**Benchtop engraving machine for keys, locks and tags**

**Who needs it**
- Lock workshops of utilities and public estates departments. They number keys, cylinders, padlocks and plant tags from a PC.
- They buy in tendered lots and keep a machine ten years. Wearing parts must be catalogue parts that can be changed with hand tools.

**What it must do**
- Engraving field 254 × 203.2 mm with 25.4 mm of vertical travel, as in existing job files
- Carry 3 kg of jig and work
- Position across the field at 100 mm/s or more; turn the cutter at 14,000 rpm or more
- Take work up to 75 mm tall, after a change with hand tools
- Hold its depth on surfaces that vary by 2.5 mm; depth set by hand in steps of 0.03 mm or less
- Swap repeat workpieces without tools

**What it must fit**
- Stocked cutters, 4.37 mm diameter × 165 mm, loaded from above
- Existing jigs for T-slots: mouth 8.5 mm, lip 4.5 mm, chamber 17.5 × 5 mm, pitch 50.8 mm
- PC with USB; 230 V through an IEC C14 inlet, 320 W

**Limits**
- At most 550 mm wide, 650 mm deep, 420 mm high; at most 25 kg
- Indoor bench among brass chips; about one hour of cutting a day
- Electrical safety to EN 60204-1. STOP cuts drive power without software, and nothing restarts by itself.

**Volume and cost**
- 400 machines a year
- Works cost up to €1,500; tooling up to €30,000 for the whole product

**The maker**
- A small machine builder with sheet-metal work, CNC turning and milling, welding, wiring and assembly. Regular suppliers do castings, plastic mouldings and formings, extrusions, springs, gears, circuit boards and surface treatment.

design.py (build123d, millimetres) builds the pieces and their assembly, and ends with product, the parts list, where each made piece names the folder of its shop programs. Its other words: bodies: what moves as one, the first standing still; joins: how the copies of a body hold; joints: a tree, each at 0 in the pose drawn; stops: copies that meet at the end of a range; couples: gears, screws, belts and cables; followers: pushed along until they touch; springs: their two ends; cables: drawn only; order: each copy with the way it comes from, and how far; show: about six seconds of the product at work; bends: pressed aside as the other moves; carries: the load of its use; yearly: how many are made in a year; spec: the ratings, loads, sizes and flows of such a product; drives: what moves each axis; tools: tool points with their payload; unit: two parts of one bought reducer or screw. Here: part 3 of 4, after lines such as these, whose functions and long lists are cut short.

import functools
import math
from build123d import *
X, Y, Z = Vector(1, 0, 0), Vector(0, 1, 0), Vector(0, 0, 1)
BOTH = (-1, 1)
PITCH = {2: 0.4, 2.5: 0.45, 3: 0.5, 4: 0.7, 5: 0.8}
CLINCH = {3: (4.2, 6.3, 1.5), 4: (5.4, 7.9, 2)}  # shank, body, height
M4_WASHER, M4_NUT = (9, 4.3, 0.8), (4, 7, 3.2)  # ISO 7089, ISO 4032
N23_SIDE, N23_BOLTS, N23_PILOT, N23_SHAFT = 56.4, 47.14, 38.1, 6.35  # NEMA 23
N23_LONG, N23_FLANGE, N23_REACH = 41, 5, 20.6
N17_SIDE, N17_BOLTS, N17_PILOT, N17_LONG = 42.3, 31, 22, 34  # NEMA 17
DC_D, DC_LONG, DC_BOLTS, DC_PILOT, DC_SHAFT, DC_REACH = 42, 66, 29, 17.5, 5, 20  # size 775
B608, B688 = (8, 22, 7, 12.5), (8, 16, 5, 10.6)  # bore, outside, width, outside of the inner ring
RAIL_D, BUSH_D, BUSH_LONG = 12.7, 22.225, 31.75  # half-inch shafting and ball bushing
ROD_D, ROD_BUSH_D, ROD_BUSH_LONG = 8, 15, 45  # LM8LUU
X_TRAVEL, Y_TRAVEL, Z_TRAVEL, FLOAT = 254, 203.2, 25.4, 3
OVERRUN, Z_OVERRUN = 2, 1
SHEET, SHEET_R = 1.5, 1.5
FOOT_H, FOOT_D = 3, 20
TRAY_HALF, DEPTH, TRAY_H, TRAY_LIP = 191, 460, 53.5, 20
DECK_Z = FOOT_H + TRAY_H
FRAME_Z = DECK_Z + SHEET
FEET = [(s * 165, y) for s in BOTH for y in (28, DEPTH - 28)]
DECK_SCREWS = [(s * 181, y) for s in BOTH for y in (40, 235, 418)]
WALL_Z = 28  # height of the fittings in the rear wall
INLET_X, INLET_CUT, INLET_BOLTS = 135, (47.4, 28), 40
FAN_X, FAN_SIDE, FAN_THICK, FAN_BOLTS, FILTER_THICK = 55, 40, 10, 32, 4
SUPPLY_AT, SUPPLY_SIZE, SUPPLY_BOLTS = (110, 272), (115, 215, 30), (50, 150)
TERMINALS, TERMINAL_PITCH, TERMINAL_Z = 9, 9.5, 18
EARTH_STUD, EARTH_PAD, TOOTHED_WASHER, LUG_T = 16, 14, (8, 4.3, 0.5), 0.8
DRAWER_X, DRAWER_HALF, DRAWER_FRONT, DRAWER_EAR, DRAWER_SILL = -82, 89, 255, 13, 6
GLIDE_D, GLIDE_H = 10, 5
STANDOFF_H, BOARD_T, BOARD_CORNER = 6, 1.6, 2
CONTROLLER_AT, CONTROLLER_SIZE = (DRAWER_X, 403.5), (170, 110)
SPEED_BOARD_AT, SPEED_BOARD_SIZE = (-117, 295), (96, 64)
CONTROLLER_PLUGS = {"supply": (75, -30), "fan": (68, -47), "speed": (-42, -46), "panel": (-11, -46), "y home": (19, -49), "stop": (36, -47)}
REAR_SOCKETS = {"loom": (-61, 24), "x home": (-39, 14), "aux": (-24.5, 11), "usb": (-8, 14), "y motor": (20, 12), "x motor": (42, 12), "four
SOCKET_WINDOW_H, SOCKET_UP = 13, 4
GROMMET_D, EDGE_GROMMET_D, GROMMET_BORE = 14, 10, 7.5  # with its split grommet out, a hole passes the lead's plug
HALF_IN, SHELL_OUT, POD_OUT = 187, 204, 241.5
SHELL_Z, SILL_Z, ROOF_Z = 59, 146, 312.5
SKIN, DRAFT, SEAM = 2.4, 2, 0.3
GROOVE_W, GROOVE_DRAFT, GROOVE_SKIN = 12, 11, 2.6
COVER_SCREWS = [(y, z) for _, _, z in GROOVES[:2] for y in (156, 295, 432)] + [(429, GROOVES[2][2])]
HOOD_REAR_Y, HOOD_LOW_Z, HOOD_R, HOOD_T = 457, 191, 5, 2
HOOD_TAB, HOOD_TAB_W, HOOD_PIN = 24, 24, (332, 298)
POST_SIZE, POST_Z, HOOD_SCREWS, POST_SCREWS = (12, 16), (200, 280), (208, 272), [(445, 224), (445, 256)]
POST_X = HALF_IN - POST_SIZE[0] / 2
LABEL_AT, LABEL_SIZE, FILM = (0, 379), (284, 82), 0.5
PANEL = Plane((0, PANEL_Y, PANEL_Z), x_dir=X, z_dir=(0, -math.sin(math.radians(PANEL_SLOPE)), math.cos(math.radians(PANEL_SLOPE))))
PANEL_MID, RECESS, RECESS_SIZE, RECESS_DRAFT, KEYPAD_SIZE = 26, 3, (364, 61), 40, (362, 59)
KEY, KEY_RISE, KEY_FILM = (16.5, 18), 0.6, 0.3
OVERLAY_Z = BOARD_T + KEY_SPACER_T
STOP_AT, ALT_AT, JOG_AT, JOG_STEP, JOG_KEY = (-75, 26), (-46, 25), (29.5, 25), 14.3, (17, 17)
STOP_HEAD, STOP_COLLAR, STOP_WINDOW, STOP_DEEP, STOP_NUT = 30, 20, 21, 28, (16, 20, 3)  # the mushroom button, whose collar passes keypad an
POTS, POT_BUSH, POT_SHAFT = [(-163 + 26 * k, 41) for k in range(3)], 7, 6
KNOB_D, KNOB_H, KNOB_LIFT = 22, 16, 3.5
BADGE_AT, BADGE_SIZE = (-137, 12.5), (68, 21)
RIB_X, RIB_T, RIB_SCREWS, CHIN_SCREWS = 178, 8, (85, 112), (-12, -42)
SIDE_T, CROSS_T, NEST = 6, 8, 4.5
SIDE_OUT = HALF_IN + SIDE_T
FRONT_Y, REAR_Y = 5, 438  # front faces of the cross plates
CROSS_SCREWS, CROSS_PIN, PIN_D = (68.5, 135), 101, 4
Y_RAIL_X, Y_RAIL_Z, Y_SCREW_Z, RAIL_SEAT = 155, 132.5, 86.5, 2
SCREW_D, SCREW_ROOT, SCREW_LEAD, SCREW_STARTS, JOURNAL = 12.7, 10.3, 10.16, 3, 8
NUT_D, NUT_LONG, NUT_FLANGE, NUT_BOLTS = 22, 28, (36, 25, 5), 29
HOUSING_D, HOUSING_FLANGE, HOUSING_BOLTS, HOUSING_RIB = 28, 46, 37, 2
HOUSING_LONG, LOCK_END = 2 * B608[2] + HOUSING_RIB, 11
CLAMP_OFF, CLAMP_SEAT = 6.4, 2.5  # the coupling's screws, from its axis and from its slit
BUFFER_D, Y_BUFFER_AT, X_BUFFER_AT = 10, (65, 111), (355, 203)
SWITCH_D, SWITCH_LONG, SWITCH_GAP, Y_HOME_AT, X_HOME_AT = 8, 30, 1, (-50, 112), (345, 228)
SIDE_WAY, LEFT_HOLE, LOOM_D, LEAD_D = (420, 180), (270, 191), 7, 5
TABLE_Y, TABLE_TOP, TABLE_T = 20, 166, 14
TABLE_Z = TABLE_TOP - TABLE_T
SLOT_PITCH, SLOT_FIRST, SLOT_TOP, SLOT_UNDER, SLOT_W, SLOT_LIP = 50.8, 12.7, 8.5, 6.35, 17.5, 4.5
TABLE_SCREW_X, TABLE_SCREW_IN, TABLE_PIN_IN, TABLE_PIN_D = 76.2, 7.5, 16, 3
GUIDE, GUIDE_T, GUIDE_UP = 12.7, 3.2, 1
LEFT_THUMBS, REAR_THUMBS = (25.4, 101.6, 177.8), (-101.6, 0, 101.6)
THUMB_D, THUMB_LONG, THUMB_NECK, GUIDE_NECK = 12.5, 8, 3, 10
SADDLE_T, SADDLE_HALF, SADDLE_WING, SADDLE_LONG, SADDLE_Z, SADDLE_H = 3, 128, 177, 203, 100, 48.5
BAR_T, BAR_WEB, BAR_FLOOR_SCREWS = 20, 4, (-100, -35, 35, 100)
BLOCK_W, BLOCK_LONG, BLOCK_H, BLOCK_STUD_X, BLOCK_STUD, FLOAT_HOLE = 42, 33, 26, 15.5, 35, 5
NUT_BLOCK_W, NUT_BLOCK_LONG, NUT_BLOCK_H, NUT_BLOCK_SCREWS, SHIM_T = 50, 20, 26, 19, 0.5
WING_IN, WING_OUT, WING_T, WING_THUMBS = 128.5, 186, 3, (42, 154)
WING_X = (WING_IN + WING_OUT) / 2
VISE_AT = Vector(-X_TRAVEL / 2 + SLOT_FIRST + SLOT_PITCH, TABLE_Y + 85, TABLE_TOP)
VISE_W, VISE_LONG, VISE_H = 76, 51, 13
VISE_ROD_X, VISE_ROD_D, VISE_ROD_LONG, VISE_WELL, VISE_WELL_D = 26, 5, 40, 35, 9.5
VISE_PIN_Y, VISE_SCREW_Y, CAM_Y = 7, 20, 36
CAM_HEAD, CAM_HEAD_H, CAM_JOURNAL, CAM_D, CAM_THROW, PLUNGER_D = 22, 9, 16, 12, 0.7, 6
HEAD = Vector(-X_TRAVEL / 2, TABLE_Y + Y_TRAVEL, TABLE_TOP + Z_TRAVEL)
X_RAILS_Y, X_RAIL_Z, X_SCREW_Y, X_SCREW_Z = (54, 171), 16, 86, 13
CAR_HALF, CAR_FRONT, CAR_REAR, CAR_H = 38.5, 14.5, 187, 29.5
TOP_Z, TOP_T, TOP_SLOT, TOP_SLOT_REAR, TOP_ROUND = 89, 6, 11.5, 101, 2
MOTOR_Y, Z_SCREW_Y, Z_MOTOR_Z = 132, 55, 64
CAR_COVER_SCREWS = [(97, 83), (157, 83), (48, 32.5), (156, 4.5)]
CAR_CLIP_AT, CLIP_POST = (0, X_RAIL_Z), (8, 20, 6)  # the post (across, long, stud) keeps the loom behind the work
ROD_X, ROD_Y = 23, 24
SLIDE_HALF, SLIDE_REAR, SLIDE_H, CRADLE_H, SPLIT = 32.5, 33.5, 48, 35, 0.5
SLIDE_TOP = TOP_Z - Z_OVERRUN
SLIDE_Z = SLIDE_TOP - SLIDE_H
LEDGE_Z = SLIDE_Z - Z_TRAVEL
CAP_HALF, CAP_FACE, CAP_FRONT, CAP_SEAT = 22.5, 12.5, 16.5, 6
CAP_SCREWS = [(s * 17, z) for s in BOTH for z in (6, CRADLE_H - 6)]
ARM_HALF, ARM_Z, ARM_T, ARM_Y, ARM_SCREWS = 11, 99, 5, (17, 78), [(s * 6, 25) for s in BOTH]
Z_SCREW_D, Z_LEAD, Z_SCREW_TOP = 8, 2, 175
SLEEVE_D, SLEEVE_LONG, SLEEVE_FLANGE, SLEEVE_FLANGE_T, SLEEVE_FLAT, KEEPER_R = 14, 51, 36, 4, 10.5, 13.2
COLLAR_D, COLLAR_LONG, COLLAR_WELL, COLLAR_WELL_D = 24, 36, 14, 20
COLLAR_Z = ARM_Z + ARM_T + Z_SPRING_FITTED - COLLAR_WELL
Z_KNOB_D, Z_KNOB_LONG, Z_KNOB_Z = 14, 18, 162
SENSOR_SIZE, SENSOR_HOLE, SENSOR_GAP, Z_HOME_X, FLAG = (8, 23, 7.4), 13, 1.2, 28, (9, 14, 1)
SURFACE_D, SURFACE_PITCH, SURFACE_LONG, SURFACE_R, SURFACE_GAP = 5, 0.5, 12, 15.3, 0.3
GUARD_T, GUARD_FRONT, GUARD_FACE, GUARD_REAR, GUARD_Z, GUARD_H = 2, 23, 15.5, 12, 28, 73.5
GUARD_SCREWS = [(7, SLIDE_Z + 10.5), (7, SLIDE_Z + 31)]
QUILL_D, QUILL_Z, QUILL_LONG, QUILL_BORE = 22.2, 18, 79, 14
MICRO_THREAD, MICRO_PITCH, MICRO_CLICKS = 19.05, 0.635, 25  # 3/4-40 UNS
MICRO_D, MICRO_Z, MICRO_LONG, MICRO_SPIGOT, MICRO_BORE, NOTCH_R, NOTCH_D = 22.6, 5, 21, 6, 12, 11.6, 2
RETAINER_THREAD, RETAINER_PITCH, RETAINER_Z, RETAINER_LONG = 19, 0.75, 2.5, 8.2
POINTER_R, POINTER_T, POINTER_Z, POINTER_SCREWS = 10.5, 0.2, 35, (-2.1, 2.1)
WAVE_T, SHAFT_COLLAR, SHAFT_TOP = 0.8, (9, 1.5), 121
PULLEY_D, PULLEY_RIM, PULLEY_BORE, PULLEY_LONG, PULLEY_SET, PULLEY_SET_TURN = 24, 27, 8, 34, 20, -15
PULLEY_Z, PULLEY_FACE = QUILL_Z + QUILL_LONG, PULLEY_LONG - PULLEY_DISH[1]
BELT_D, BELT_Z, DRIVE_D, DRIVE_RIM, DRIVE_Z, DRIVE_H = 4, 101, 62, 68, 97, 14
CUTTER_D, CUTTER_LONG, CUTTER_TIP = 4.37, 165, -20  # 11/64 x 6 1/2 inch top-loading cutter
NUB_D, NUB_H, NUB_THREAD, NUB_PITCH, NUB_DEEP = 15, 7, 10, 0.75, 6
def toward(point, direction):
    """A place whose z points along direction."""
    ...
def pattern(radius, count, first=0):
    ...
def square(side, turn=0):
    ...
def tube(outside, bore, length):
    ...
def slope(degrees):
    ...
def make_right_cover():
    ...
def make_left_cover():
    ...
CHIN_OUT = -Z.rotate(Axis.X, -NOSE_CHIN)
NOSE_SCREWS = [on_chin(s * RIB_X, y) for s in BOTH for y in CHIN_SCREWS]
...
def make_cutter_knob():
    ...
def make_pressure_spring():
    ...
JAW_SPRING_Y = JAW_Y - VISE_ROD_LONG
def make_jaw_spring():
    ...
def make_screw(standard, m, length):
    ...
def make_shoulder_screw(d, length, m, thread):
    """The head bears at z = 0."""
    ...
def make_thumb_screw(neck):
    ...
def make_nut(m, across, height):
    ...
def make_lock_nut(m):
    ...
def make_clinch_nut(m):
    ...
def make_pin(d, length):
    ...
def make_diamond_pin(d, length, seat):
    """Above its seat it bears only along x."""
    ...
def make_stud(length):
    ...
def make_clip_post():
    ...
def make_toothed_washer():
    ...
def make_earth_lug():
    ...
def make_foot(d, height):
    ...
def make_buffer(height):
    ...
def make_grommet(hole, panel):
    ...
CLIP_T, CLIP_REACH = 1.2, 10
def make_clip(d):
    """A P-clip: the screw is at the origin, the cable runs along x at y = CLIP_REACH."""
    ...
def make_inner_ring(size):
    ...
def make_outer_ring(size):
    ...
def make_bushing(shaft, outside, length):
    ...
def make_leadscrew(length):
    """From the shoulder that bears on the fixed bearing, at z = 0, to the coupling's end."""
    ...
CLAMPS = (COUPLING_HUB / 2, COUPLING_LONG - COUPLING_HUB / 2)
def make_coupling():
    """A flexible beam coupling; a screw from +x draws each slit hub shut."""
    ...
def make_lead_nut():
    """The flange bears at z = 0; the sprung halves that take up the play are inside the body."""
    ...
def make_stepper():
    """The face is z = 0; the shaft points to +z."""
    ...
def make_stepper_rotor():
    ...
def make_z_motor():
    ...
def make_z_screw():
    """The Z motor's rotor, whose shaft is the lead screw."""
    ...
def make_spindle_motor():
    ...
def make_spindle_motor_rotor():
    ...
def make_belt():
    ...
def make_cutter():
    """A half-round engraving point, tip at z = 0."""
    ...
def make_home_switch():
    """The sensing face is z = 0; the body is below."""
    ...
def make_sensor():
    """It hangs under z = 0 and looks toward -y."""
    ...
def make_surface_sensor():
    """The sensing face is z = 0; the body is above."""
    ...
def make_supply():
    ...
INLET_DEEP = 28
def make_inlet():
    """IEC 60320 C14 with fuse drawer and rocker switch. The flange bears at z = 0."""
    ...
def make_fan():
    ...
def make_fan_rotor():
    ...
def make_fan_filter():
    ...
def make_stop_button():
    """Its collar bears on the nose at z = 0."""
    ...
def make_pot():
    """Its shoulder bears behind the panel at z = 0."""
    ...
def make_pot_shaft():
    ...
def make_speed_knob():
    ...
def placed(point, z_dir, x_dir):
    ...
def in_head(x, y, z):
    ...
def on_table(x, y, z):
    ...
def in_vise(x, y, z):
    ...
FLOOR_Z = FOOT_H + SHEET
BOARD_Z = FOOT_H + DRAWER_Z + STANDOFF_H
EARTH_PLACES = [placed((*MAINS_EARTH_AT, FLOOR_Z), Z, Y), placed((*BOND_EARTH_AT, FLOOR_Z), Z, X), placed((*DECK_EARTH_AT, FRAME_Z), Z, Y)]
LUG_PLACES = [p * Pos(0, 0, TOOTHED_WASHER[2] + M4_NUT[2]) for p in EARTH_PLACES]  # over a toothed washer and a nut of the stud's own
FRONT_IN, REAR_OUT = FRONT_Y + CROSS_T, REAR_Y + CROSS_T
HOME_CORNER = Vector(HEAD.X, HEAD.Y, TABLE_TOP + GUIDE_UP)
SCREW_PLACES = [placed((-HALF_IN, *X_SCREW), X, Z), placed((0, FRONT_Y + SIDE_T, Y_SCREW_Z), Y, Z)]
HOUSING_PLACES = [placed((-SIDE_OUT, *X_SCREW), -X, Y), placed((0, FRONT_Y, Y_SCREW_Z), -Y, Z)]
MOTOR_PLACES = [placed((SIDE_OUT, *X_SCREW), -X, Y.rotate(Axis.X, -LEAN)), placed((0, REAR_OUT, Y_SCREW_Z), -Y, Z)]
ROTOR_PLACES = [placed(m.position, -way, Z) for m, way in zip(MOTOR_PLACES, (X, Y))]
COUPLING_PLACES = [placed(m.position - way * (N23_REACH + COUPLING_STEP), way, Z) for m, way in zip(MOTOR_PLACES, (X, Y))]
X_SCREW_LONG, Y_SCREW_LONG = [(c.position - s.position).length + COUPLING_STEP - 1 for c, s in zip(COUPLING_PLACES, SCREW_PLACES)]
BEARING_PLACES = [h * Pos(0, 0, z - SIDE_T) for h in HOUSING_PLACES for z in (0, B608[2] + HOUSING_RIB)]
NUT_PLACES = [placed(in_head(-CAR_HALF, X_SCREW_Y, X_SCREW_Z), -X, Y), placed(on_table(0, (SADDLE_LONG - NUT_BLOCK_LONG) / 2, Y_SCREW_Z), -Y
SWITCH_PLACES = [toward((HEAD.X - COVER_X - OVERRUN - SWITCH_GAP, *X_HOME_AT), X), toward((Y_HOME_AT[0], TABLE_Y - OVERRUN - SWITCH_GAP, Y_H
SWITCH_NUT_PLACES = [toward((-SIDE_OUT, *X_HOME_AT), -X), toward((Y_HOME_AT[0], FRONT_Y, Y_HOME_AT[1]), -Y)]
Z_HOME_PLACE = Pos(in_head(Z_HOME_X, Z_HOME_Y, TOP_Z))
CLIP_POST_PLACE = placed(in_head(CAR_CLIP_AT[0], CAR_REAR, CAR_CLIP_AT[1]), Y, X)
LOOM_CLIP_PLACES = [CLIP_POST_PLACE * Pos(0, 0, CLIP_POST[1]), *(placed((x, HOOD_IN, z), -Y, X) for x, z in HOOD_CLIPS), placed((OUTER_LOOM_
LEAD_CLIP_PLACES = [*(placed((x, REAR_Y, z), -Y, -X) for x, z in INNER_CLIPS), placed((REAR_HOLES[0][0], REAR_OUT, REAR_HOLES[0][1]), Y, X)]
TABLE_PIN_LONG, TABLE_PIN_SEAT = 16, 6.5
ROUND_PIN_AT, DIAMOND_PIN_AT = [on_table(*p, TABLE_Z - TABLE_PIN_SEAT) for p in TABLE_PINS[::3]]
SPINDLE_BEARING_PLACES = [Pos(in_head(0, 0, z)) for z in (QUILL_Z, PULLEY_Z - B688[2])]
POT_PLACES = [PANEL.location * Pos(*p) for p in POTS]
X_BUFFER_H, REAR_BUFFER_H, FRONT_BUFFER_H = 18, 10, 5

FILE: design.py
Y_END = REAR_Y - REAR_BUFFER_H - TABLE_Y - SADDLE_LONG

if __name__ == "__main__":
    cap = functools.cache(functools.partial(make_screw, "ISO4762"))
    button = functools.cache(functools.partial(make_screw, "ISO7380"))
    sunk = functools.cache(functools.partial(make_screw, "ISO10642"))
    grub = functools.cache(functools.partial(make_screw, "ISO4026"))

    def many(piece, places):
        return [place * piece for place in places]

    def driven(piece, points, out):
        """Copies at points, each with its head toward out."""
        return many(piece, [toward(p, out) for p in points])

    def both_sides(piece, x, points, middle=Vector()):
        """Copies left and right of the middle, heads outward (inward for a negative x), left ones first."""
        return [toward(middle + Vector(s * abs(x), *p), math.copysign(1, x) * s * X) * piece for s in BOTH for p in points]

    assembly = Compound(children=[
        Pos(0, 0, FOOT_H) * make_tray(),  # Tray-1
        *driven(make_foot(FOOT_D, FOOT_H), [(*p, FOOT_H) for p in FEET], Z),  # Foot
        *driven(make_clinch_nut(4), [(*p, DECK_Z - SHEET) for p in DECK_SCREWS], -Z),  # Tray nut
        *driven(make_clinch_nut(3), [(x, DEPTH - SHEET, FOOT_H + z) for x, z in INLET_SCREWS + DRAWER_SCREWS], -Y),  # Wall nut
        *many(make_stud(EARTH_STUD), [p * Pos(0, 0, -SHEET) for p in EARTH_PLACES]),  # Earth stud
        *many(make_toothed_washer(), EARTH_PLACES),  # Earth washer
        *many(make_nut(*M4_NUT), [p * Pos(0, 0, TOOTHED_WASHER[2]) for p in EARTH_PLACES]),  # Earth stud nut
        *many(make_earth_lug(), LUG_PLACES),  # Earth lug
        *many(make_lock_nut(4), [p * Pos(0, 0, LUG_T) for p in LUG_PLACES]),  # Earth nut
        Pos(*SUPPLY_AT, FLOOR_Z) * make_supply(),  # Power supply-1
        *driven(button(4, 6), [(*p, FOOT_H) for p in SUPPLY_SCREWS], -Z),  # Supply screw
        placed((INLET_X, DEPTH, FOOT_H + WALL_Z), Y, X) * make_inlet(),  # Mains inlet-1
        *driven(button(3, 8), [(x, DEPTH + 3, FOOT_H + z) for x, z in INLET_SCREWS], Y),  # Inlet screw
        placed((FAN_X, DEPTH - SHEET - FAN_THICK, FOOT_H + WALL_Z), Y, X) * make_fan(),  # Fan-1
        placed((FAN_X, DEPTH - SHEET - FAN_THICK, FOOT_H + WALL_Z), Y, X) * make_fan_rotor(),  # Fan rotor-1
        placed((FAN_X, DEPTH, FOOT_H + WALL_Z), Y, X) * make_fan_filter(),  # Fan filter-1
        *driven(button(3, 20), [(x, DEPTH + FILTER_THICK, FOOT_H + z) for x, z in FAN_SCREWS], Y),  # Fan screw
        *driven(make_lock_nut(3), [(x, DEPTH - SHEET - FAN_THICK, FOOT_H + z) for x, z in FAN_SCREWS], -Y),  # Fan nut
        Pos(0, 0, FOOT_H) * make_drawer(),  # Drawer-1
        *driven(make_foot(GLIDE_D, GLIDE_H), [(DRAWER_X + s * (DRAWER_HALF - 25), DRAWER_FRONT + 25, FOOT_H + DRAWER_Z) for s in BOTH], Z),  # Drawer glide
        *driven(button(3, 6), [(x, DEPTH + SHEET, FOOT_H + z) for x, z in DRAWER_SCREWS], Y),  # Drawer screw
        *driven(tube(CLINCH[3][0], 3, STANDOFF_H), [(*p, FOOT_H + DRAWER_Z) for p in STANDOFFS], Z),  # Standoff
        Pos(*CONTROLLER_AT, BOARD_Z) * make_controller_board(),  # Controller board-1
        Pos(*SPEED_BOARD_AT, BOARD_Z) * make_speed_board(),  # Speed board-1
        *driven(button(3, 6), [(*p, BOARD_Z + BOARD_T) for p in STANDOFFS], Z),  # Board screw
        Pos(0, 0, DECK_Z) * make_deck(),  # Deck-1
        *driven(button(4, 6), [(*p, FRAME_Z) for p in DECK_SCREWS], Z),  # Deck screw
        *driven(button(4, 10), [(*p, DECK_Z) for p in DECK_STAY_SCREWS], -Z),  # Stay screw
        Pos(*EARTH_WAY, FRAME_Z) * make_grommet(EDGE_GROMMET_D, SHEET),  # Edge grommet-1

        Pos(0, FRONT_IN, 0) * make_front_plate(),  # Front plate-1
        Pos(0, REAR_Y, 0) * make_rear_plate(),  # Rear plate-1
        Pos(-HALF_IN, 0, 0) * make_left_plate(),  # Left plate-1
        Pos(HALF_IN, 0, 0) * make_right_plate(),  # Right plate-1
        *both_sides(make_pin(PIN_D, 12), HALF_IN - 6.5, [(y, CROSS_PIN) for y in CROSS_MIDS]),  # Frame pin
        *both_sides(button(4, 16), SIDE_OUT, FRAME_SCREWS),  # Frame screw
        *both_sides(make_grommet(GROMMET_D, SIDE_T), -HALF_IN, [SIDE_WAY]),  # Side grommet
        *driven(make_x_rail(), [(-HALF_IN - RAIL_SEAT, *p) for p in X_RAILS], X),  # X rail
        *driven(make_y_rail(), [(s * Y_RAIL_X, FRONT_IN - RAIL_SEAT, Y_RAIL_Z) for s in BOTH], Y),  # Y rail
        *both_sides(sunk(5, 16), SIDE_OUT, X_RAILS),  # X rail screw
        *[toward((s * Y_RAIL_X, y, Y_RAIL_Z), out) * sunk(5, 16) for y, out in ((FRONT_Y, -Y), (REAR_OUT, Y)) for s in BOTH],  # Y rail screw
        *both_sides(make_buffer(X_BUFFER_H), -HALF_IN, [X_BUFFER_AT]),  # X buffer
        *driven(make_buffer(FRONT_BUFFER_H), [on_table(s * Y_BUFFER_AT[0], 0, Y_BUFFER_AT[1]) for s in BOTH], -Y),  # Front buffer
        *driven(make_buffer(REAR_BUFFER_H), [on_table(s * Y_BUFFER_AT[0], SADDLE_LONG, Y_BUFFER_AT[1]) for s in BOTH], Y),  # Rear buffer
        *many(make_home_switch(), SWITCH_PLACES),  # Home switch
        *many(make_nut(SWITCH_D, 13, 4), SWITCH_NUT_PLACES),  # Switch nut
        *many(make_clip(LEAD_D), LEAD_CLIP_PLACES),  # Lead clip
        *many(make_clip(LOOM_D), LOOM_CLIP_PLACES),  # Loom clip
        CLIP_POST_PLACE * make_clip_post(),  # Clip post-1
        *many(button(4, 8), [p * Pos(0, 0, 2 * CLIP_T) for p in LEAD_CLIP_PLACES + LOOM_CLIP_PLACES[::3]]),  # Clip screw
        *many(make_stud(12), [p * Pos(0, 0, -HOOD_T) for p in LOOM_CLIP_PLACES[1:3]]),  # Clip stud
        *many(make_lock_nut(4), [p * Pos(0, 0, 2 * CLIP_T) for p in LOOM_CLIP_PLACES[1:3]]),  # Clip nut

        SCREW_PLACES[0] * make_leadscrew(X_SCREW_LONG),  # X leadscrew-1
        SCREW_PLACES[1] * make_leadscrew(Y_SCREW_LONG),  # Y leadscrew-1
        NUT_PLACES[0] * make_lead_nut(),  # X nut-1
        NUT_PLACES[1] * make_lead_nut(),  # Y nut-1
        *many(cap(3, 12), [p * Pos(s * NUT_BOLTS / 2, 0, NUT_FLANGE[2]) for p in NUT_PLACES for s in BOTH]),  # Nut screw
        *many(make_bearing_housing(), HOUSING_PLACES),  # Bearing housing
        *many(cap(4, 10), [h * Pos(*p, 5) for h in HOUSING_PLACES for p in pattern(HOUSING_BOLTS / 2, 3)]),  # Housing screw
        *many(make_outer_ring(B608), BEARING_PLACES),  # Screw bearing
        *many(make_inner_ring(B608), BEARING_PLACES),  # Screw bearing inner
        *many(make_bearing_spacer(), [p * Pos(0, 0, B608[2]) for p in BEARING_PLACES[::2]]),  # Bearing spacer
        *many(make_lock_nut(JOURNAL), [h * Pos(0, 0, HOUSING_LONG - SIDE_T) for h in HOUSING_PLACES]),  # Lock nut
        *many(make_coupling(), COUPLING_PLACES),  # Coupling
        *many(cap(2.5, 8), [c * toward((CLAMP_SEAT, CLAMP_OFF, z), X) for c in COUPLING_PLACES for z in CLAMPS]),  # Coupling screw
        *many(make_stepper(), MOTOR_PLACES),  # Stepper
        *many(make_stepper_rotor(), ROTOR_PLACES),  # Stepper rotor
        *many(cap(4, 10), [m * toward((*p, -N23_FLANGE), -Z) for m in MOTOR_PLACES for p in square(N23_BOLTS)]),  # Stepper screw

        Pos(on_table(0, 0, SADDLE_Z)) * make_saddle(),  # Saddle-1
        *many(make_saddle_bar(), [Pos(on_table(0, y, SADDLE_Z + SADDLE_T)) * Rot(0, 0, a) for y, a in ((0, 0), (SADDLE_LONG, 180))]),  # Saddle bar
        *driven(button(4, 12), [on_table(x, y, SADDLE_Z) for y in BAR_MIDS for x in BAR_FLOOR_SCREWS], -Z),  # Bar screw
        *many(make_bushing_block(), [Pos(on_table(*p, BLOCK_Z)) for p in BLOCKS]),  # Bushing block
        *driven(make_bushing(RAIL_D, BUSH_D, BUSH_LONG), [on_table(x, y - BUSH_LONG / 2, Y_RAIL_Z) for x, y in BLOCKS], Y),  # Y bushing
        *driven(make_stud(BLOCK_STUD), [on_table(*p, SADDLE_Z + SADDLE_H) for p in BLOCK_STUDS], -Z),  # Block stud
        *driven(tube(*M4_WASHER), [on_table(*p, BLOCK_Z - BLOCK_H) for p in BLOCK_STUDS], -Z),  # Block washer
        *driven(make_nut(*M4_NUT), [on_table(*p, BLOCK_Z - BLOCK_H - M4_WASHER[2]) for p in BLOCK_STUDS], -Z),  # Block nut
        Pos(on_table(0, SADDLE_LONG / 2, SADDLE_Z - SHIM_T)) * make_nut_block(),  # Nut block-1
        Pos(on_table(0, SADDLE_LONG / 2, SADDLE_Z - SHIM_T)) * make_nut_shim(),  # Nut shim-1
        *driven(button(4, 12), [on_table(s * NUT_BLOCK_SCREWS, SADDLE_LONG / 2, SADDLE_Z + SADDLE_T) for s in BOTH], Z),  # Nut block screw
        Pos(on_table(0, 0, TABLE_Z)) * make_table(),  # Table-1
        *driven(sunk(4, 25), [on_table(*p, TABLE_TOP) for p in TABLE_SCREWS], Z),  # Table screw
        Pos(ROUND_PIN_AT) * make_pin(TABLE_PIN_D, TABLE_PIN_LONG),  # Table pin-1
        placed(DIAMOND_PIN_AT, Z, (DIAMOND_PIN_AT - ROUND_PIN_AT).cross(Z)) * make_diamond_pin(TABLE_PIN_D, TABLE_PIN_LONG, TABLE_PIN_SEAT),  # Diamond pin-1
        Pos(HOME_CORNER) * make_rear_guide(),  # Rear guide-1
        Pos(HOME_CORNER) * Rot(0, 0, 90) * make_left_guide(),  # Left guide-1
        *many(make_wing_plate(), [Pos(on_table(s * WING_X, 0, SADDLE_Z + SADDLE_H)) for s in BOTH]),  # Wing plate
        *driven(make_clinch_nut(4), [on_table(s * WING_X, y, BLOCK_Z) for s in BOTH for y in WING_THUMBS], -Z),  # Saddle nut
        *driven(make_thumb_screw(THUMB_NECK), [on_table(s * WING_X, y, SADDLE_Z + SADDLE_H + WING_T) for s in BOTH for y in WING_THUMBS], Z),  # Thumb screw
        *driven(make_thumb_screw(GUIDE_NECK), [on_table(HEAD.X - GUIDE_T, y, TABLE_Z + TABLE_T / 2) for y in LEFT_THUMBS], -X),  # Guide screw
        *driven(make_thumb_screw(GUIDE_NECK), [on_table(x, Y_TRAVEL + GUIDE_T, TABLE_Z + TABLE_T / 2) for x in REAR_THUMBS], Y),  # Guide screw

        Pos(VISE_AT) * make_vise_base(),  # Vise base-1

        Pos(in_vise(0, 0, -SLOT_LIP)) * make_t_nut(),  # T-nut-1
        Pos(in_vise(0, VISE_SCREW_Y, VISE_H)) * sunk(4, 20),  # Vise screw-1
        Pos(in_vise(0, VISE_PIN_Y, VISE_H - 18.5)) * make_pin(PIN_D, 18),  # Vise pin-1
        Pos(in_vise(0, CAM_Y, 0)) * make_vise_cam(),  # Vise cam-1
        toward(in_vise(0, CAM_Y, 0) + LEVER_ROOT, LEVER_WAY) * make_vise_lever(),  # Vise lever-1
        Pos(in_vise(0, JAW_Y, 0)) * make_vise_jaw(),  # Vise jaw-1
        toward(in_vise(0, PLUNGER_TIP, VISE_H / 2), Y) * make_pin(PLUNGER_D, PLUNGER_LONG),  # Jaw plunger-1
        *driven(make_shoulder_screw(VISE_ROD_D, VISE_ROD_LONG, 4, 8), [in_vise(s * VISE_ROD_X, JAW_SPRING_Y, VISE_H / 2) for s in BOTH], -Y),  # Jaw rod
        *driven(make_jaw_spring(), [in_vise(s * VISE_ROD_X, JAW_SPRING_Y, VISE_H / 2) for s in BOTH], Y),  # Jaw spring

        Pos(HEAD) * make_carriage_base(),  # Carriage base-1
        *driven(make_bushing(RAIL_D, BUSH_D, BUSH_LONG), [in_head(x, y, X_RAIL_Z) for x in (-CAR_HALF, CAR_HALF - BUSH_LONG) for y in X_RAILS_Y], X),  # X bushing
        *driven(make_z_rod(), [in_head(*p, LEDGE_Z - RAIL_SEAT) for p in RODS], Z),  # Z rod
        *driven(cap(4, 16), [in_head(*p, 6) for p in RODS], -Z),  # Rod foot screw
        *driven(button(4, 12), [in_head(*p, TOP_Z + TOP_T) for p in RODS], Z),  # Rod top screw
        *many(make_cheek(), [Pos(in_head(s * CHEEK_X, 0, 0)) for s in BOTH]),  # Cheek
        *driven(cap(4, 20), [in_head(*p, CAR_H - 12) for p in CHEEK_BOLTS], -Z),  # Cheek screw
        Pos(in_head(0, 0, TOP_Z)) * make_top_plate(),  # Top plate-1
        *driven(sunk(4, 12), [in_head(*p, TOP_Z + TOP_T) for p in CHEEK_BOLTS], Z),  # Top plate screw
        Pos(in_head(0, MOTOR_Y, TOP_Z)) * make_spindle_motor(),  # Spindle motor-1
        Pos(in_head(0, MOTOR_Y, TOP_Z)) * make_spindle_motor_rotor(),  # Spindle motor rotor-1
        *driven(sunk(4, 10), [in_head(*p, TOP_Z + TOP_T) for p in DC_SCREWS], Z),  # Spindle motor screw
        Pos(in_head(0, MOTOR_Y, DRIVE_Z)) * make_motor_pulley(),  # Motor pulley-1
        toward(in_head(DC_SHAFT / 2 + 5, MOTOR_Y, DRIVE_Z + DRIVE_SET), X) * grub(3, 5),  # Motor pulley screw-1
        Pos(in_head(0, 0, BELT_Z)) * make_belt(),  # Belt-1
        *driven(make_motor_spacer(), [in_head(*p, Z_MOTOR_Z) for p in Z_MOTOR_SCREWS], Z),  # Motor spacer
        Pos(in_head(0, Z_SCREW_Y, Z_MOTOR_Z)) * make_z_motor(),  # Z stepper-1
        Pos(in_head(0, Z_SCREW_Y, Z_MOTOR_Z)) * make_z_screw(),  # Z leadscrew-1
        *driven(button(3, 35), [in_head(*p, TOP_Z + TOP_T) for p in Z_MOTOR_SCREWS], Z),  # Z stepper screw
        Pos(in_head(0, Z_SCREW_Y, Z_KNOB_Z)) * make_z_knob(),  # Z knob-1
        toward(in_head(Z_KNOB_BORE / 2 + 4, Z_SCREW_Y, Z_KNOB_Z + Z_KNOB_SET), X) * grub(3, 4),  # Z knob screw-1
        Z_HOME_PLACE * make_sensor(),  # Proximity sensor-1
        Z_HOME_PLACE * toward((0, SENSOR_HOLE, 3 - SENSOR_SIZE[2]), -Z) * cap(3, 10),  # Sensor screw-1
        Pos(HEAD) * make_carriage_cover(),  # Carriage cover-1
        Pos(HEAD) * make_carriage_side(),  # Carriage side-1
        *both_sides(button(3, 8), COVER_X, CAR_COVER_SCREWS, HEAD),  # Carriage cover screw

        Pos(in_head(0, 0, SLIDE_Z)) * make_slide(),  # Slide-1
        *driven(make_bushing(ROD_D, ROD_BUSH_D, ROD_BUSH_LONG), [in_head(*p, SLIDE_Z + (SLIDE_H - ROD_BUSH_LONG) / 2) for p in RODS], Z),  # Z bushing
        placed(in_head(Z_HOME_X, SLIDE_REAR, SLIDE_TOP - FLAG[1] / 2), Y, X) * make_home_flag(),  # Home flag-1
        Pos(in_head(0, 0, SLIDE_TOP)) * make_lift_bracket(),  # Lift bracket-1
        Pos(in_head(0, SURFACE_Y, ARM_Z + SURFACE_GAP)) * make_surface_sensor(),  # Surface sensor-1
        Pos(in_head(0, SURFACE_Y, ARM_TOP)) * make_nut(SURFACE_D, 8, 2.5),  # Sensor nut-1
        *driven(cap(4, 20), [in_head(*p, ARM_TOP - 4) for p in ARM_SCREWS], Z),  # Bracket screw
        Pos(in_head(0, Z_SCREW_Y, ARM_Z)) * make_z_sleeve(),  # Z sleeve-1
        Pos(in_head(0, Z_SCREW_Y, ARM_Z - SLEEVE_FLANGE_T)) * tube(Z_NUT_D, Z_SCREW_D, Z_NUT_LONG),  # Z nut-1
        Pos(in_head(0, Z_SCREW_Y - KEEPER_R, ARM_TOP + FLOAT)) * make_shoulder_screw(4, ARM_T + FLOAT, 3, SLEEVE_FLANGE_T),  # Float keeper-1
        Pos(in_head(0, Z_SCREW_Y, ARM_TOP)) * make_pressure_spring(),  # Pressure spring-1
        Pos(in_head(0, Z_SCREW_Y, COLLAR_Z)) * make_pressure_collar(),  # Pressure collar-1
        Pos(in_head(0, 0, SLIDE_Z)) * make_spindle_block(),  # Spindle block-1
        *driven(cap(3, 16), [in_head(x, -CAP_SEAT, SLIDE_Z + z) for x, z in CAP_SCREWS], -Y),  # Spindle block screw
        Pos(in_head(0, 0, GUARD_Z)) * make_guard(),  # Guard-1
        *both_sides(button(3, 8), SLIDE_HALF + GUARD_T, GUARD_SCREWS, HEAD),  # Guard screw

        Pos(in_head(0, 0, QUILL_Z)) * make_spindle_housing(),  # Spindle housing-1
        *many(make_outer_ring(B688), SPINDLE_BEARING_PLACES),  # Spindle bearing
        *many(make_inner_ring(B688), SPINDLE_BEARING_PLACES),  # Spindle bearing inner
        SPINDLE_BEARING_PLACES[1] * Pos(0, 0, -WAVE_T) * tube(B688[1] - 0.2, 13, WAVE_T),  # Wave spring-1
        Pos(in_head(0, 0, QUILL_Z)) * Rot(0, 0, PULLEY_SET_TURN) * make_spindle_shaft(),  # Spindle shaft-1
        Pos(in_head(0, 0, QUILL_Z + B688[2])) * make_spindle_spacer(),  # Spindle spacer-1
        Pos(in_head(0, 0, PULLEY_Z)) * make_spindle_pulley(),  # Spindle pulley-1
        toward(in_head(0, 0, PULLEY_Z + PULLEY_SET) + PULLEY_SET_WAY * (SET_FLAT_R + 8), PULLEY_SET_WAY) * grub(4, 8),  # Spindle pulley screw-1
        Pos(in_head(0, 0, PULLEY_Z + PULLEY_FACE)) * make_cutter_knob(),  # Cutter knob-1
        toward(in_head(0, CUTTER_D / 2 + 5, PULLEY_Z + PULLEY_FACE + NUB_H / 2), Y) * grub(3, 5),  # Cutter screw-1
        Pos(in_head(0, 0, CUTTER_TIP)) * make_cutter(),  # Cutter-1
        Pos(in_head(0, 0, MICRO_Z)) * make_micrometer(),  # Micrometer ring-1
        Pos(HEAD) * make_nose_cone(),  # Nose cone-1
        Pos(in_head(0, 0, RETAINER_Z)) * make_retainer(),  # Retainer ring-1
        placed(in_head(0, -POINTER_R, POINTER_Z), -Y, X) * make_pointer(),  # Pointer-1
        *driven(cap(2, 4), [in_head(x, -POINTER_R - POINTER_T, POINTER_Z) for x in POINTER_SCREWS], -Y),  # Pointer screw

        Pos(0, 0, 0) * make_hood(),  # Hood-1
        *both_sides(make_pin(PIN_D, 12), SIDE_OUT - 12, [HOOD_PIN]),  # Hood pin
        *many(make_hood_post(), [Pos(s * POST_X, 0, 0) for s in BOTH]),  # Hood post
        *both_sides(sunk(4, 12), SIDE_OUT, POST_SCREWS),  # Post screw
        *driven(button(4, 10), [(s * POST_X, HOOD_REAR_Y, z) for s in BOTH for z in HOOD_SCREWS], Y),  # Hood screw
        Pos(*LABEL_AT, ROOF_Z) * make_hood_label(),  # Hood label-1
        Pos(-HALF_IN, 0, 0) * make_left_cover(),  # Left cover-1
        Pos(HALF_IN, 0, 0) * make_right_cover(),  # Right cover-1
        *both_sides(button(3, 8), SIDE_OUT + GROOVE_SKIN, COVER_SCREWS),  # Cover screw
        Pos(0, 0, 0) * make_nose(),  # Nose-1
        *many(make_nose_rib(), [Pos(s * RIB_X, 0, 0) for s in BOTH]),  # Nose rib
        *driven(button(4, 16), [(s * RIB_X, FRONT_IN, z) for s in BOTH for z in RIB_SCREWS], Y),  # Rib screw
        *driven(button(4, 10), NOSE_SCREWS, CHIN_OUT),  # Nose screw
        PANEL.location * Pos(0, PANEL_MID, 0) * make_panel_board(),  # Panel board-1
        PANEL.location * Pos(0, 0, BOARD_T) * make_key_spacer(),  # Key spacer-1
        PANEL.location * Pos(0, 0, OVERLAY_Z) * make_keypad(),  # Keypad-1
        PANEL.location * Pos(*BADGE_AT, OVERLAY_Z + KEY_FILM) * make_badge(),  # Badge-1
        PANEL.location * Pos(*STOP_AT, 0) * make_stop_button(),  # Stop button-1
        PANEL.location * Pos(*STOP_AT, -SKIN - STOP_NUT[2]) * make_nut(*STOP_NUT),  # Stop nut-1
        *many(make_pot(), [p * Pos(0, 0, -SKIN) for p in POT_PLACES]),  # Potentiometer
        *many(make_pot_shaft(), [p * Pos(0, 0, -SKIN) for p in POT_PLACES]),  # Potentiometer shaft
        *many(make_nut(POT_BUSH, 10, 2), [p * Pos(0, 0, BOARD_T) for p in POT_PLACES]),  # Potentiometer nut
        *many(make_speed_knob(), [p * Pos(0, 0, KNOB_LIFT) for p in POT_PLACES]),  # Speed knob
    ])


# ================================================================ product
def some(name, *numbers):
    return [f"{name}-{n}" for n in numbers]


def run(name, first, last):
    return some(name, *range(first, last + 1))


def one(*names):
    return [f"{name}-1" for name in names]


def made(name, material, finish, **more):
    return {name: {"folder": name.lower().replace(" ", "_").replace("-", "_"), "material": material, "finish": finish, **more}}


def bought(names, what, finish=None, **more):
    return {name: {"bought": what, **({"finish": finish} if finish else {}), **more} for name in names.split(", ")}


def thread(male, d, pitch, start, end):
    return {"male": male, "d": d, "pitch": pitch, "from": list(start), "to": list(end)}


def axial(male, d, pitch, start, end):
    return thread(male, d, pitch, (0, 0, start), (0, 0, end))


def put(copies, way, travel, **more):
    return {"put": copies if isinstance(copies, list) else [copies], "from": list(way), "travel": travel, **more}


def pairs(firsts, seconds, how):
    return [[a, b, how] for a, b in zip(firsts, seconds if len(seconds) > 1 else seconds * len(firsts))]


def joint(name, kind, on, moves, at, axis, span=None, **more):
    return {"name": name, "type": kind, "on": on, "moves": moves, "at": list(at), "axis": list(axis), **({"range": list(span)} if span else {}), **more}


def cable(d, colour, *runs):
    """runs: a body and the corners of the cable's way on it, which are rounded to over three diameters. From one run to the next it hangs free."""
    stations = []
    for body, *corners in runs:
        corners = [Vector(c) for c in corners]
        ways = [(b - a).normalized() for a, b in zip(corners, corners[1:])]
        stations.append((body, corners[0], ways[0]))
        for corner, before, after in zip(corners[1:], ways, ways[1:]):
            back = max(3.2 * d * slope(before.get_angle(after) / 2), 2)
            stations += [(body, corner - before * back, before), (body, corner + after * back, after)]
        stations.append((body, corners[-1], ways[-1]))
    return {"d": d, "finish": f"{colour} rubber", "through": [[body, list(point), list(way)] for body, point, way in stations]}


def plug(name, height):
    """A point over one of the controller's sockets."""
    return Vector(*CONTROLLER_AT, BOARD_Z + BOARD_T + height) + Vector(CONTROLLER_PLUGS[name])


def socket(name, out=0):
    """A point before one of the sockets in the drawer's face."""
    return Vector(CONTROLLER_AT[0] + REAR_SOCKETS[name][0], DEPTH + out, BOARD_Z + BOARD_T + SOCKET_UP)


def terminal(k, out=0):
    """A point before one of the supply's terminals: three +V, three -V, earth, neutral, live."""
    return Vector(SUPPLY_AT[0] + TERMINAL_PITCH * (k - TERMINALS // 2), SUPPLY_AT[1] + SUPPLY_SIZE[1] / 2 - 5 + out, FLOOR_Z + TERMINAL_Z + 1.3)


def inlet_tab(x, z, out=0):
    return Vector(INLET_X + x, DEPTH - INLET_DEEP - out, FOOT_H + WALL_Z + z)


def head_run(body, *corners):
    return (body, *(in_head(*c) for c in corners))


def behind_panel(*corners):
    return [PANEL.from_local_coords(c) for c in corners]


ALLOY, SHEET_ALLOY, STAINLESS = "aluminium 6061-T6", "aluminium 5052-H32", "stainless steel 303"
BEIGE, BLACK, BRIGHT = "#dcdcc8 plastic", "#1c1d1f anodised", "stainless steel"
N23 = "stepper motor NEMA 23 x 41, 1.8 degrees, 2 A, 0.55 N m"
N17 = "stepper motor NEMA 17 x 34, 1.2 A, 0.28 N m, with lead screw shaft Tr8x2"
DC = "brushed DC motor 775, 24 V 80 W, 7000 rpm"
POT = "potentiometer 16 mm, 10 k, knurled shaft"
FAN = "fan 40 x 10, 24 V 1.2 W"
X_SET, Y_SET = [f"lead screw 12.7 x 10.16, 3 starts, coated, {n:.0f} long with machined ends and anti-backlash nut" for n in (X_SCREW_LONG + HOUSING_LONG + LOCK_END, Y_SCREW_LONG + HOUSING_LONG + LOCK_END)]
LOCK_THREAD = [axial(True, JOURNAL, 1, -HOUSING_LONG - LOCK_END, -HOUSING_LONG + 1.5)]

PIECES = {
    **made("Tray", "steel DC01", "#2b3038 paint"), **made("Drawer", "steel DC01", "#2b3038 paint"), **made("Deck", SHEET_ALLOY, BLACK),
    **made("Hood", SHEET_ALLOY, "#dcdcc8 paint"), **made("Hood post", ALLOY, BLACK),
    **made("Left cover", "ABS", BEIGE), **made("Right cover", "ABS", BEIGE), **made("Nose", "ABS", BEIGE), **made("Nose rib", ALLOY, "aluminium"),
    **made("Keypad", "PC", "#bcc6b6 plastic"), **made("Key spacer", "PET", "#bcc6b6 plastic"), **made("Badge", "PET", "#4f6fae plastic"), **made("Hood label", "PET", "#8f9bd2 plastic"),
    **made("Controller board", "FR4", "green plastic"), **made("Speed board", "FR4", "green plastic"), **made("Panel board", "FR4", "green plastic"),
    **made("Front plate", ALLOY, BLACK), **made("Rear plate", ALLOY, BLACK), **made("Left plate", ALLOY, BLACK), **made("Right plate", ALLOY, BLACK),
    **made("X rail", "hardened shaft steel", "chrome"), **made("Y rail", "hardened shaft steel", "chrome"), **made("Z rod", "hardened shaft steel", "chrome"),
    **made("Bearing housing", ALLOY, "aluminium"), **made("Bearing spacer", STAINLESS, BRIGHT),
    **made("Saddle", SHEET_ALLOY, BLACK), **made("Saddle bar", ALLOY, BLACK), **made("Bushing block", ALLOY, BLACK), **made("Nut block", ALLOY, BLACK),
    **made("Nut shim", "stainless steel 304", BRIGHT),
    **made("Table", "aluminium 6063-T6", "aluminium"), **made("Rear guide", "aluminium 6063-T6", BLACK), **made("Left guide", "aluminium 6063-T6", BLACK),
    **made("Wing plate", SHEET_ALLOY, "#3a3b3e anodised"),
    **made("Vise base", ALLOY, "#2c2e33 anodised"), **made("Vise jaw", ALLOY, "#2c2e33 anodised"), **made("T-nut", "mild steel S235", "blackened steel"), **made("Vise cam", STAINLESS, BRIGHT),
    **made("Vise lever", STAINLESS, BRIGHT),
    **made("Carriage base", ALLOY, BLACK), **made("Cheek", ALLOY, BLACK), **made("Top plate", ALLOY, BLACK), **made("Motor spacer", ALLOY, "aluminium"),
    **made("Carriage cover", SHEET_ALLOY, "#2a2c2f paint"), **made("Carriage side", SHEET_ALLOY, "#2a2c2f paint"), **made("Motor pulley", ALLOY, "aluminium"),
    **made("Slide", ALLOY, BLACK), **made("Spindle block", ALLOY, BLACK), **made("Lift bracket", ALLOY, BLACK), **made("Guard", "PC", "#1d1b2b plastic"),
    **made("Home flag", "galvanised steel DX51D", "zinc steel"),
    **made("Z sleeve", "brass C360", "brass", threads=[axial(True, SLEEVE_D, 1, SLEEVE_THREAD, SLEEVE_LONG)]),
    **made("Pressure collar", STAINLESS, BRIGHT, threads=[axial(False, SLEEVE_D, 1, COLLAR_WELL, COLLAR_LONG)]),
    **made("Z knob", STAINLESS, BRIGHT), **made("Pressure spring", "stainless steel 304", BRIGHT), **made("Jaw spring", "stainless steel 304", BRIGHT),
    **made("Spindle housing", STAINLESS, BRIGHT, threads=[axial(True, MICRO_THREAD, MICRO_PITCH, 0, QUILL_THREAD)]),
    **made("Spindle shaft", STAINLESS, BRIGHT), **made("Spindle spacer", STAINLESS, BRIGHT),
    **made("Spindle pulley", ALLOY, "aluminium", threads=[axial(False, NUB_THREAD, NUB_PITCH, PULLEY_WELL + 1.5, PULLEY_FACE)]),
    **made("Cutter knob", "brass C360", "brass", threads=[axial(True, NUB_THREAD, NUB_PITCH, -NUB_DEEP, -1.5)]),
    **made("Micrometer ring", STAINLESS, BRIGHT, threads=[axial(False, MICRO_THREAD, MICRO_PITCH, MICRO_WELL + 1.5, MICRO_LONG), axial(True, RETAINER_THREAD, RETAINER_PITCH, 0, MICRO_SPIGOT - 1.5)]),
    **made("Retainer ring", STAINLESS, BRIGHT, threads=[axial(False, RETAINER_THREAD, RETAINER_PITCH, RETAINER_LIP + 1.5, RETAINER_LONG)]),
    **made("Nose cone", STAINLESS, BRIGHT), **made("Pointer", "stainless spring steel 301", BRIGHT, flexible=True),

    **bought("Board screw, Drawer screw", "ISO7380 M3x6"), **bought("Inlet screw, Guard screw", "ISO7380 M3x8"), **bought("Carriage cover screw, Cover screw", "ISO7380 M3x8", BRIGHT),
    **bought("Fan screw", "ISO7380 M3x20"), **bought("Z stepper screw", "ISO7380 M3x35"), **bought("Deck screw, Supply screw", "ISO7380 M4x6", BRIGHT), **bought("Clip screw", "ISO7380 M4x8", BRIGHT),
    **bought("Stay screw, Hood screw, Nose screw", "ISO7380 M4x10"), **bought("Bar screw, Nut block screw, Rod top screw", "ISO7380 M4x12"), **bought("Frame screw, Rib screw", "ISO7380 M4x16"),
    **bought("Pointer screw", "ISO4762 M2x4"), **bought("Coupling screw", "ISO4762 M2.5x8"), **bought("Sensor screw", "ISO4762 M3x10"), **bought("Nut screw", "ISO4762 M3x12"),
    **bought("Spindle block screw", "ISO4762 M3x16"), **bought("Housing screw, Stepper screw", "ISO4762 M4x10"),
    **bought("Rod foot screw", "ISO4762 M4x16"), **bought("Cheek screw, Bracket screw", "ISO4762 M4x20"),
    **bought("Spindle motor screw", "ISO10642 M4x10"), **bought("Top plate screw, Post screw", "ISO10642 M4x12"),
    **bought("Vise screw", "ISO10642 M4x20", BRIGHT), **bought("Table screw", "ISO10642 M4x25", BRIGHT), **bought("X rail screw, Y rail screw", "ISO10642 M5x16"),
    **bought("Z knob screw", "ISO4026 M3x4"), **bought("Motor pulley screw, Cutter screw", "ISO4026 M3x5"), **bought("Spindle pulley screw", "ISO4026 M4x8"),
    **bought("Table pin", "ISO2338 3x16"), **bought("Frame pin, Hood pin", "ISO2338 4x12"), **bought("Vise pin", "ISO2338 4x18"), **bought("Jaw plunger", "ISO2338 6x24"),
    **bought("Tray nut, Saddle nut", "CLINCH M4"), **bought("Wall nut", "CLINCH M3"), **bought("Standoff", "STANDOFF M3x6"),
    **bought("Clip stud", "STUD M4x12"), **bought("Earth stud", f"STUD M4x{EARTH_STUD}"), **bought("Block stud", f"STUD M4x{BLOCK_STUD}"),
    **bought("Block washer", "ISO7089 M4"), **bought("Block nut, Earth stud nut", "ISO4032 M4"),
    **bought("Fan nut", "ISO10511 M3"), **bought("Earth nut, Clip nut", "ISO10511 M4"), **bought("Lock nut", "ISO10511 M8x1"),
    **bought("Sensor nut", "ISO4035 M5x0.5"), **bought("Switch nut", "ISO4035 M8x1"), **bought("Foot", "FOOT 20x3"), **bought("Drawer glide", "FOOT 10x5"),
    **bought("Screw bearing, Screw bearing inner", "BEARING 608"), **bought("Spindle bearing, Spindle bearing inner", "BEARING 688"),
    **bought("Wave spring", "wave spring washer 15.8 x 13 for bearing preload, 1.5 free, 15 N", BRIGHT, material="spring steel", grams=0.1, flexible=True),
    **bought("Earth washer", "toothed lock washer DIN 6798 A 4.3", "zinc steel", material="spring steel", grams=0.12),
    **bought("Diamond pin", "diamond locating pin 3 m6 x 16", "steel", material="steel", grams=0.7),
    **bought("Coupling", "beam coupling 19 x 22 with clamping hubs, bores 8 and 6.35, 2.5 N m", BLACK, material="aluminium", grams=12,
             threads=[thread(False, 2.5, PITCH[2.5], (-0.4, CLAMP_OFF, z), (-6, CLAMP_OFF, z)) for z in CLAMPS]),
    **bought("Clip post", "hexagon spacer M4 x 20, male and female", "nickel", material="brass", grams=8,
             threads=[axial(True, 4, PITCH[4], 0, -CLIP_POST[2]), axial(False, 4, PITCH[4], CLIP_POST[1], CLIP_POST[1] / 2)]),
    **bought("Thumb screw", "knurled thumb screw M4x8", "blackened steel", material="steel", grams=5, threads=[axial(True, 4, PITCH[4], 0, -THUMB_LONG)]),
    **bought("Guide screw", "knurled thumb screw M4x8 with a 10 mm shoulder", "blackened steel", material="steel", grams=8, threads=[axial(True, 4, PITCH[4], 0, -THUMB_LONG)]),
    **bought("Jaw rod", "shoulder screw ISO 7379 5x40 M4", "blackened steel", material="steel", grams=8, threads=[axial(True, 4, PITCH[4], -VISE_ROD_LONG, -VISE_ROD_LONG - 8)]),
    **bought("Float keeper", "precision shoulder screw 4x8, M3x4", "blackened steel", material="steel", grams=2, threads=[axial(True, 3, PITCH[3], -ARM_T - FLOAT, -ARM_T - FLOAT - SLEEVE_FLANGE_T)]),
    **bought("X bushing, Y bushing", "linear ball bushing LMB8UU 12.7 x 22.225 x 31.75", "steel", material="steel", grams=37),
    **bought("Z bushing", "linear ball bushing LM8LUU 8 x 15 x 45", "steel", material="steel", grams=31),
    **bought("X leadscrew", X_SET, "blackened steel", material="stainless steel", grams=285, threads=LOCK_THREAD), **bought("X nut", X_SET, "black plastic", material="acetal", grams=15),
    **bought("Y leadscrew", Y_SET, "blackened steel", material="stainless steel", grams=330, threads=LOCK_THREAD), **bought("Y nut", Y_SET, "black plastic", material="acetal", grams=15),
    **bought("Stepper", N23, "black paint", material="steel", grams=350), **bought("Stepper rotor", N23, "steel", material="steel", grams=120),
    **bought("Z stepper", N17, "black paint", material="steel", grams=170, threads=[thread(False, 3, PITCH[3], (*p, 0), (*p, -5)) for p in square(N17_BOLTS)]),
    **bought("Z leadscrew", N17, "blackened steel", material="steel", grams=85, threads=[axial(True, Z_SCREW_D, Z_LEAD, 2, Z_KNOB_Z - Z_MOTOR_Z)]),
    **bought("Z nut", "round lead screw nut Tr8x2, 11 x 16", "bronze", material="phosphor bronze", grams=7, threads=[axial(False, Z_SCREW_D, Z_LEAD, 0, Z_NUT_LONG)]),
    **bought("Spindle motor", DC, "zinc steel", material="steel", grams=220, threads=[thread(False, 4, PITCH[4], (s * DC_BOLTS / 2, 0, 0), (s * DC_BOLTS / 2, 0, -7)) for s in BOTH]),
    **bought("Spindle motor rotor", DC, "steel", material="steel", grams=130),
    **bought("Belt", "round polyurethane belt 4 mm, endless, stretched 5% on the pulleys", "#f0502a plastic", material="rubber", grams=6),
    **bought("Cutter", "top-loading engraving cutter 4.37 x 165, carbide tipped", BRIGHT, material="carbide", grams=20),
    **bought("Home switch", "inductive proximity sensor M8x1, 3 mm on all metals, 24 V 10 mA", "nickel", material="brass", grams=12, threads=[axial(True, SWITCH_D, 1, -0.5, -SWITCH_LONG)]),
    **bought("Proximity sensor", "inductive proximity sensor 8 x 7.4 x 23, 2.5 mm, 24 V 10 mA", "black plastic", material="PBT", grams=4),
    **bought("Surface sensor", "inductive proximity sensor M5x0.5 x 12 with side lead, 1.5 mm (0.6 on brass), 24 V 10 mA", BRIGHT, material="stainless steel", grams=2,
             threads=[axial(True, SURFACE_D, SURFACE_PITCH, 0.3, SURFACE_LONG)]),
    **{name: bought(name, f"stop bolt 10 x {high} with M4 stud and a 3 mm urethane face", "blackened steel", material="steel", grams=round(high / 2), threads=[axial(True, 4, PITCH[4], 0, -5.5)])[name]
       for name, high in (("X buffer", X_BUFFER_H), ("Front buffer", FRONT_BUFFER_H), ("Rear buffer", REAR_BUFFER_H))},
    **bought("Edge grommet", "split rubber grommet 10 x 7.5 for 1.5 sheet", "black rubber", material="rubber", grams=0.3),
    **bought("Side grommet", "split rubber grommet 14 x 7.5 for 6 plate", "black rubber", material="rubber", grams=1.4),
    **bought("Lead clip", "nylon P-clip 5 mm", "black plastic", material="PA6", grams=0.6), **bought("Loom clip", "nylon P-clip 7 mm", "black plastic", material="PA6", grams=0.8),
    **bought("Power supply", "enclosed power supply 100-240 V to 24 V 13.4 A 320 W, with terminal cover and overload cut-out", "aluminium", material="aluminium", grams=900,
             threads=[thread(False, 4, PITCH[4], (*p, 0), (*p, 6)) for p in SUPPLY_HOLES]),
    **bought("Mains inlet", "IEC C14 inlet 250 V 10 A with 5 A time-lag fuse and two-pole rocker switch", "black plastic", material="PA6", grams=35),
    **bought("Earth lug", "ring terminal M4", "tin", material="copper", grams=1),
    **bought("Fan", FAN, "black plastic", material="PBT", grams=10),
    **bought("Fan rotor", FAN, "black plastic", material="PBT", grams=5), **bought("Fan filter", "filter grille for a 40 mm fan", "black plastic", material="ABS", grams=5),
    **bought("Potentiometer", POT, "zinc steel", material="steel", grams=5, threads=[axial(True, POT_BUSH, 0.75, 0, 6.5)]), **bought("Potentiometer shaft", POT, "aluminium", material="aluminium", grams=1),
    **bought("Potentiometer nut", "panel nut M7x0.75", "zinc steel", material="steel", grams=0.7, threads=[axial(False, POT_BUSH, 0.75, 0, 2)]),
    **bought("Speed knob", "fluted push-on knob 22 x 16 for a 6 mm knurled shaft", "#26282b plastic", material="ABS", grams=4),
    **bought("Stop button", "emergency-stop button M16x1 with 30 mm mushroom head, latching, released by a turn, two positively opened contacts, 28 deep", "#c8201c plastic", material="PBT", grams=20,
             threads=[axial(True, STOP_NUT[0], 1, 0, -12)]),
    **bought("Stop nut", "panel nut M16x1", "black plastic", material="PA6", grams=0.5, threads=[axial(False, STOP_NUT[0], 1, 0, STOP_NUT[2])]),
}

BODIES = {
    "frame": ["Tray-1"],
    "table": [*one("Saddle", "Nut block", "Nut shim", "Y nut", "Table", "Table pin", "Diamond pin", "Rear guide", "Left guide", "Vise base", "T-nut", "Vise screw", "Vise pin"),
              *run("Saddle bar", 1, 2), *run("Bar screw", 1, 8), *run("Bushing block", 1, 4), *run("Y bushing", 1, 4), *run("Block stud", 1, 8), *run("Block washer", 1, 8), *run("Block nut", 1, 8),
              *run("Nut block screw", 1, 2), *run("Nut screw", 3, 4), *run("Table screw", 1, 4), *run("Wing plate", 1, 2), *run("Thumb screw", 1, 4), *run("Saddle nut", 1, 4), *run("Guide screw", 1, 6),
              *run("Front buffer", 1, 2), *run("Rear buffer", 1, 2), *run("Jaw spring", 1, 2)],
    "carriage": [*one("Carriage base", "X nut", "Top plate", "Spindle motor", "Z stepper", "Proximity sensor", "Sensor screw", "Carriage cover", "Carriage side", "Belt", "Loom clip", "Clip post"), "Clip screw-4",
                 *run("X bushing", 1, 4), *run("Nut screw", 1, 2), *run("Z rod", 1, 2), *run("Rod foot screw", 1, 2), *run("Rod top screw", 1, 2), *run("Cheek", 1, 2), *run("Cheek screw", 1, 4),
                 *run("Top plate screw", 1, 4), *run("Spindle motor screw", 1, 2), *run("Motor spacer", 1, 4), *run("Z stepper screw", 1, 4), *run("Carriage cover screw", 1, 8)],
    "slide": [*one("Slide", "Lift bracket", "Spindle block", "Guard", "Spindle housing", "Wave spring", "Pointer", "Pressure spring", "Home flag", "Surface sensor", "Sensor nut"), *run("Z bushing", 1, 2),
              *run("Bracket screw", 1, 2), *run("Spindle block screw", 1, 4), *run("Guard screw", 1, 4), *run("Spindle bearing", 1, 2), *run("Pointer screw", 1, 2)],
    "z nut": one("Z sleeve", "Z nut", "Float keeper"),
    "collar": one("Pressure collar"),
    "spindle": [*one("Spindle shaft", "Spindle spacer", "Spindle pulley", "Spindle pulley screw", "Cutter knob", "Cutter screw"), *run("Spindle bearing inner", 1, 2)],
    "cutter": one("Cutter"),
    "micrometer": one("Micrometer ring", "Nose cone", "Retainer ring"),
    "spindle rotor": one("Spindle motor rotor", "Motor pulley", "Motor pulley screw"),
    "x screw": [*one("X leadscrew", "Bearing spacer", "Lock nut", "Coupling", "Stepper rotor"), *run("Screw bearing inner", 1, 2), *run("Coupling screw", 1, 2)],
    "y screw": ["Y leadscrew-1", "Bearing spacer-2", "Lock nut-2", "Coupling-2", "Stepper rotor-2", *run("Screw bearing inner", 3, 4), *run("Coupling screw", 3, 4)],
    "z screw": one("Z leadscrew", "Z knob", "Z knob screw"),
    "vise cam": one("Vise cam", "Vise lever"),
    "vise jaw": [*one("Vise jaw", "Jaw plunger"), *run("Jaw rod", 1, 2)],
    "fan": one("Fan rotor"),
    **{name: [f"Potentiometer shaft-{k}", f"Speed knob-{k}"] for k, name in enumerate(("xy knob", "z knob", "spindle knob"), 1)},
}

COLLAR_TURNS = COLLAR_Z - ARM_TOP - FLOAT - 3  # down to the float keeper's head

JOINTS = [
    joint("y", "slide", "frame", "table", on_table(0, SADDLE_LONG / 2, Y_RAIL_Z), Y, (-OVERRUN, Y_END)),
    joint("x", "slide", "frame", "carriage", in_head(0, X_RAILS_Y[0], X_RAIL_Z), X, (-OVERRUN, X_TRAVEL + OVERRUN)),
    # Z reaches its lower stop with the cutter drawn in and the nose off the edge guides; elsewhere the nose lands first, and the float gives.
    joint("z", "slide", "carriage", "slide", in_head(0, ROD_Y, SLIDE_Z + SLIDE_H / 2), Z, (-Z_TRAVEL, Z_OVERRUN), after={"cutter.slide": -CUTTER_TIP, "x": GUIDE, "y": GUIDE}),
    joint("spindle", "hinge", "slide", "spindle", in_head(0, 0, QUILL_Z), Z),
    joint("float", "slide", "slide", "z nut", in_head(0, Z_SCREW_Y, ARM_Z), Z, (-FLOAT, 0)),
    joint("x screw", "hinge", "frame", "x screw", SCREW_PLACES[0].position, X),
    joint("y screw", "hinge", "frame", "y screw", SCREW_PLACES[1].position, Y),
    joint("z screw", "hinge", "carriage", "z screw", in_head(0, Z_SCREW_Y, Z_MOTOR_Z), Z),
    joint("spindle rotor", "hinge", "carriage", "spindle rotor", in_head(0, MOTOR_Y, TOP_Z), Z),
    joint("pressure", "screw", "z nut", "collar", in_head(0, Z_SCREW_Y, COLLAR_Z), Z, (-COLLAR_TURNS * 360, 7 * 360), pitch=1, holds_by=["Pressure collar-1", "Pressure spring-1"]),  # two slack turns more bring it to the Z knob
    joint("depth", "screw", "slide", "micrometer", in_head(0, 0, MICRO_Z), Z, (-14 * 360, 360), pitch=MICRO_PITCH, holds_by=["Pointer-1", "Micrometer ring-1"], comes_out=True),
    joint("cutter", "turn-slide", "spindle", "cutter", in_head(0, 0, PULLEY_Z + PULLEY_FACE), Z, range={"slide": [0, 160], "turn": [-180, 180]}, holds_by=["Cutter screw-1", "Cutter-1"], comes_out=True),
    joint("vise lever", "hinge", "table", "vise cam", in_vise(0, CAM_Y, VISE_H), Z, holds_by=["Vise cam-1", "Jaw plunger-1"]),
    joint("vise jaw", "slide", "table", "vise jaw", in_vise(0, JAW_Y, VISE_H / 2), Y, (0, 2 * CAM_THROW)),
    joint("fan", "hinge", "frame", "fan", (FAN_X, DEPTH - SHEET - FAN_THICK / 2, FOOT_H + WALL_Z), Y),
    *(joint(name, "hinge", "frame", name, p.position, PANEL.z_dir, (-150, 150), holds_by=[f"Potentiometer-{k}", f"Potentiometer shaft-{k}"])
      for k, (name, p) in enumerate(zip(("xy knob", "z knob", "spindle knob"), POT_PLACES), 1)),
]
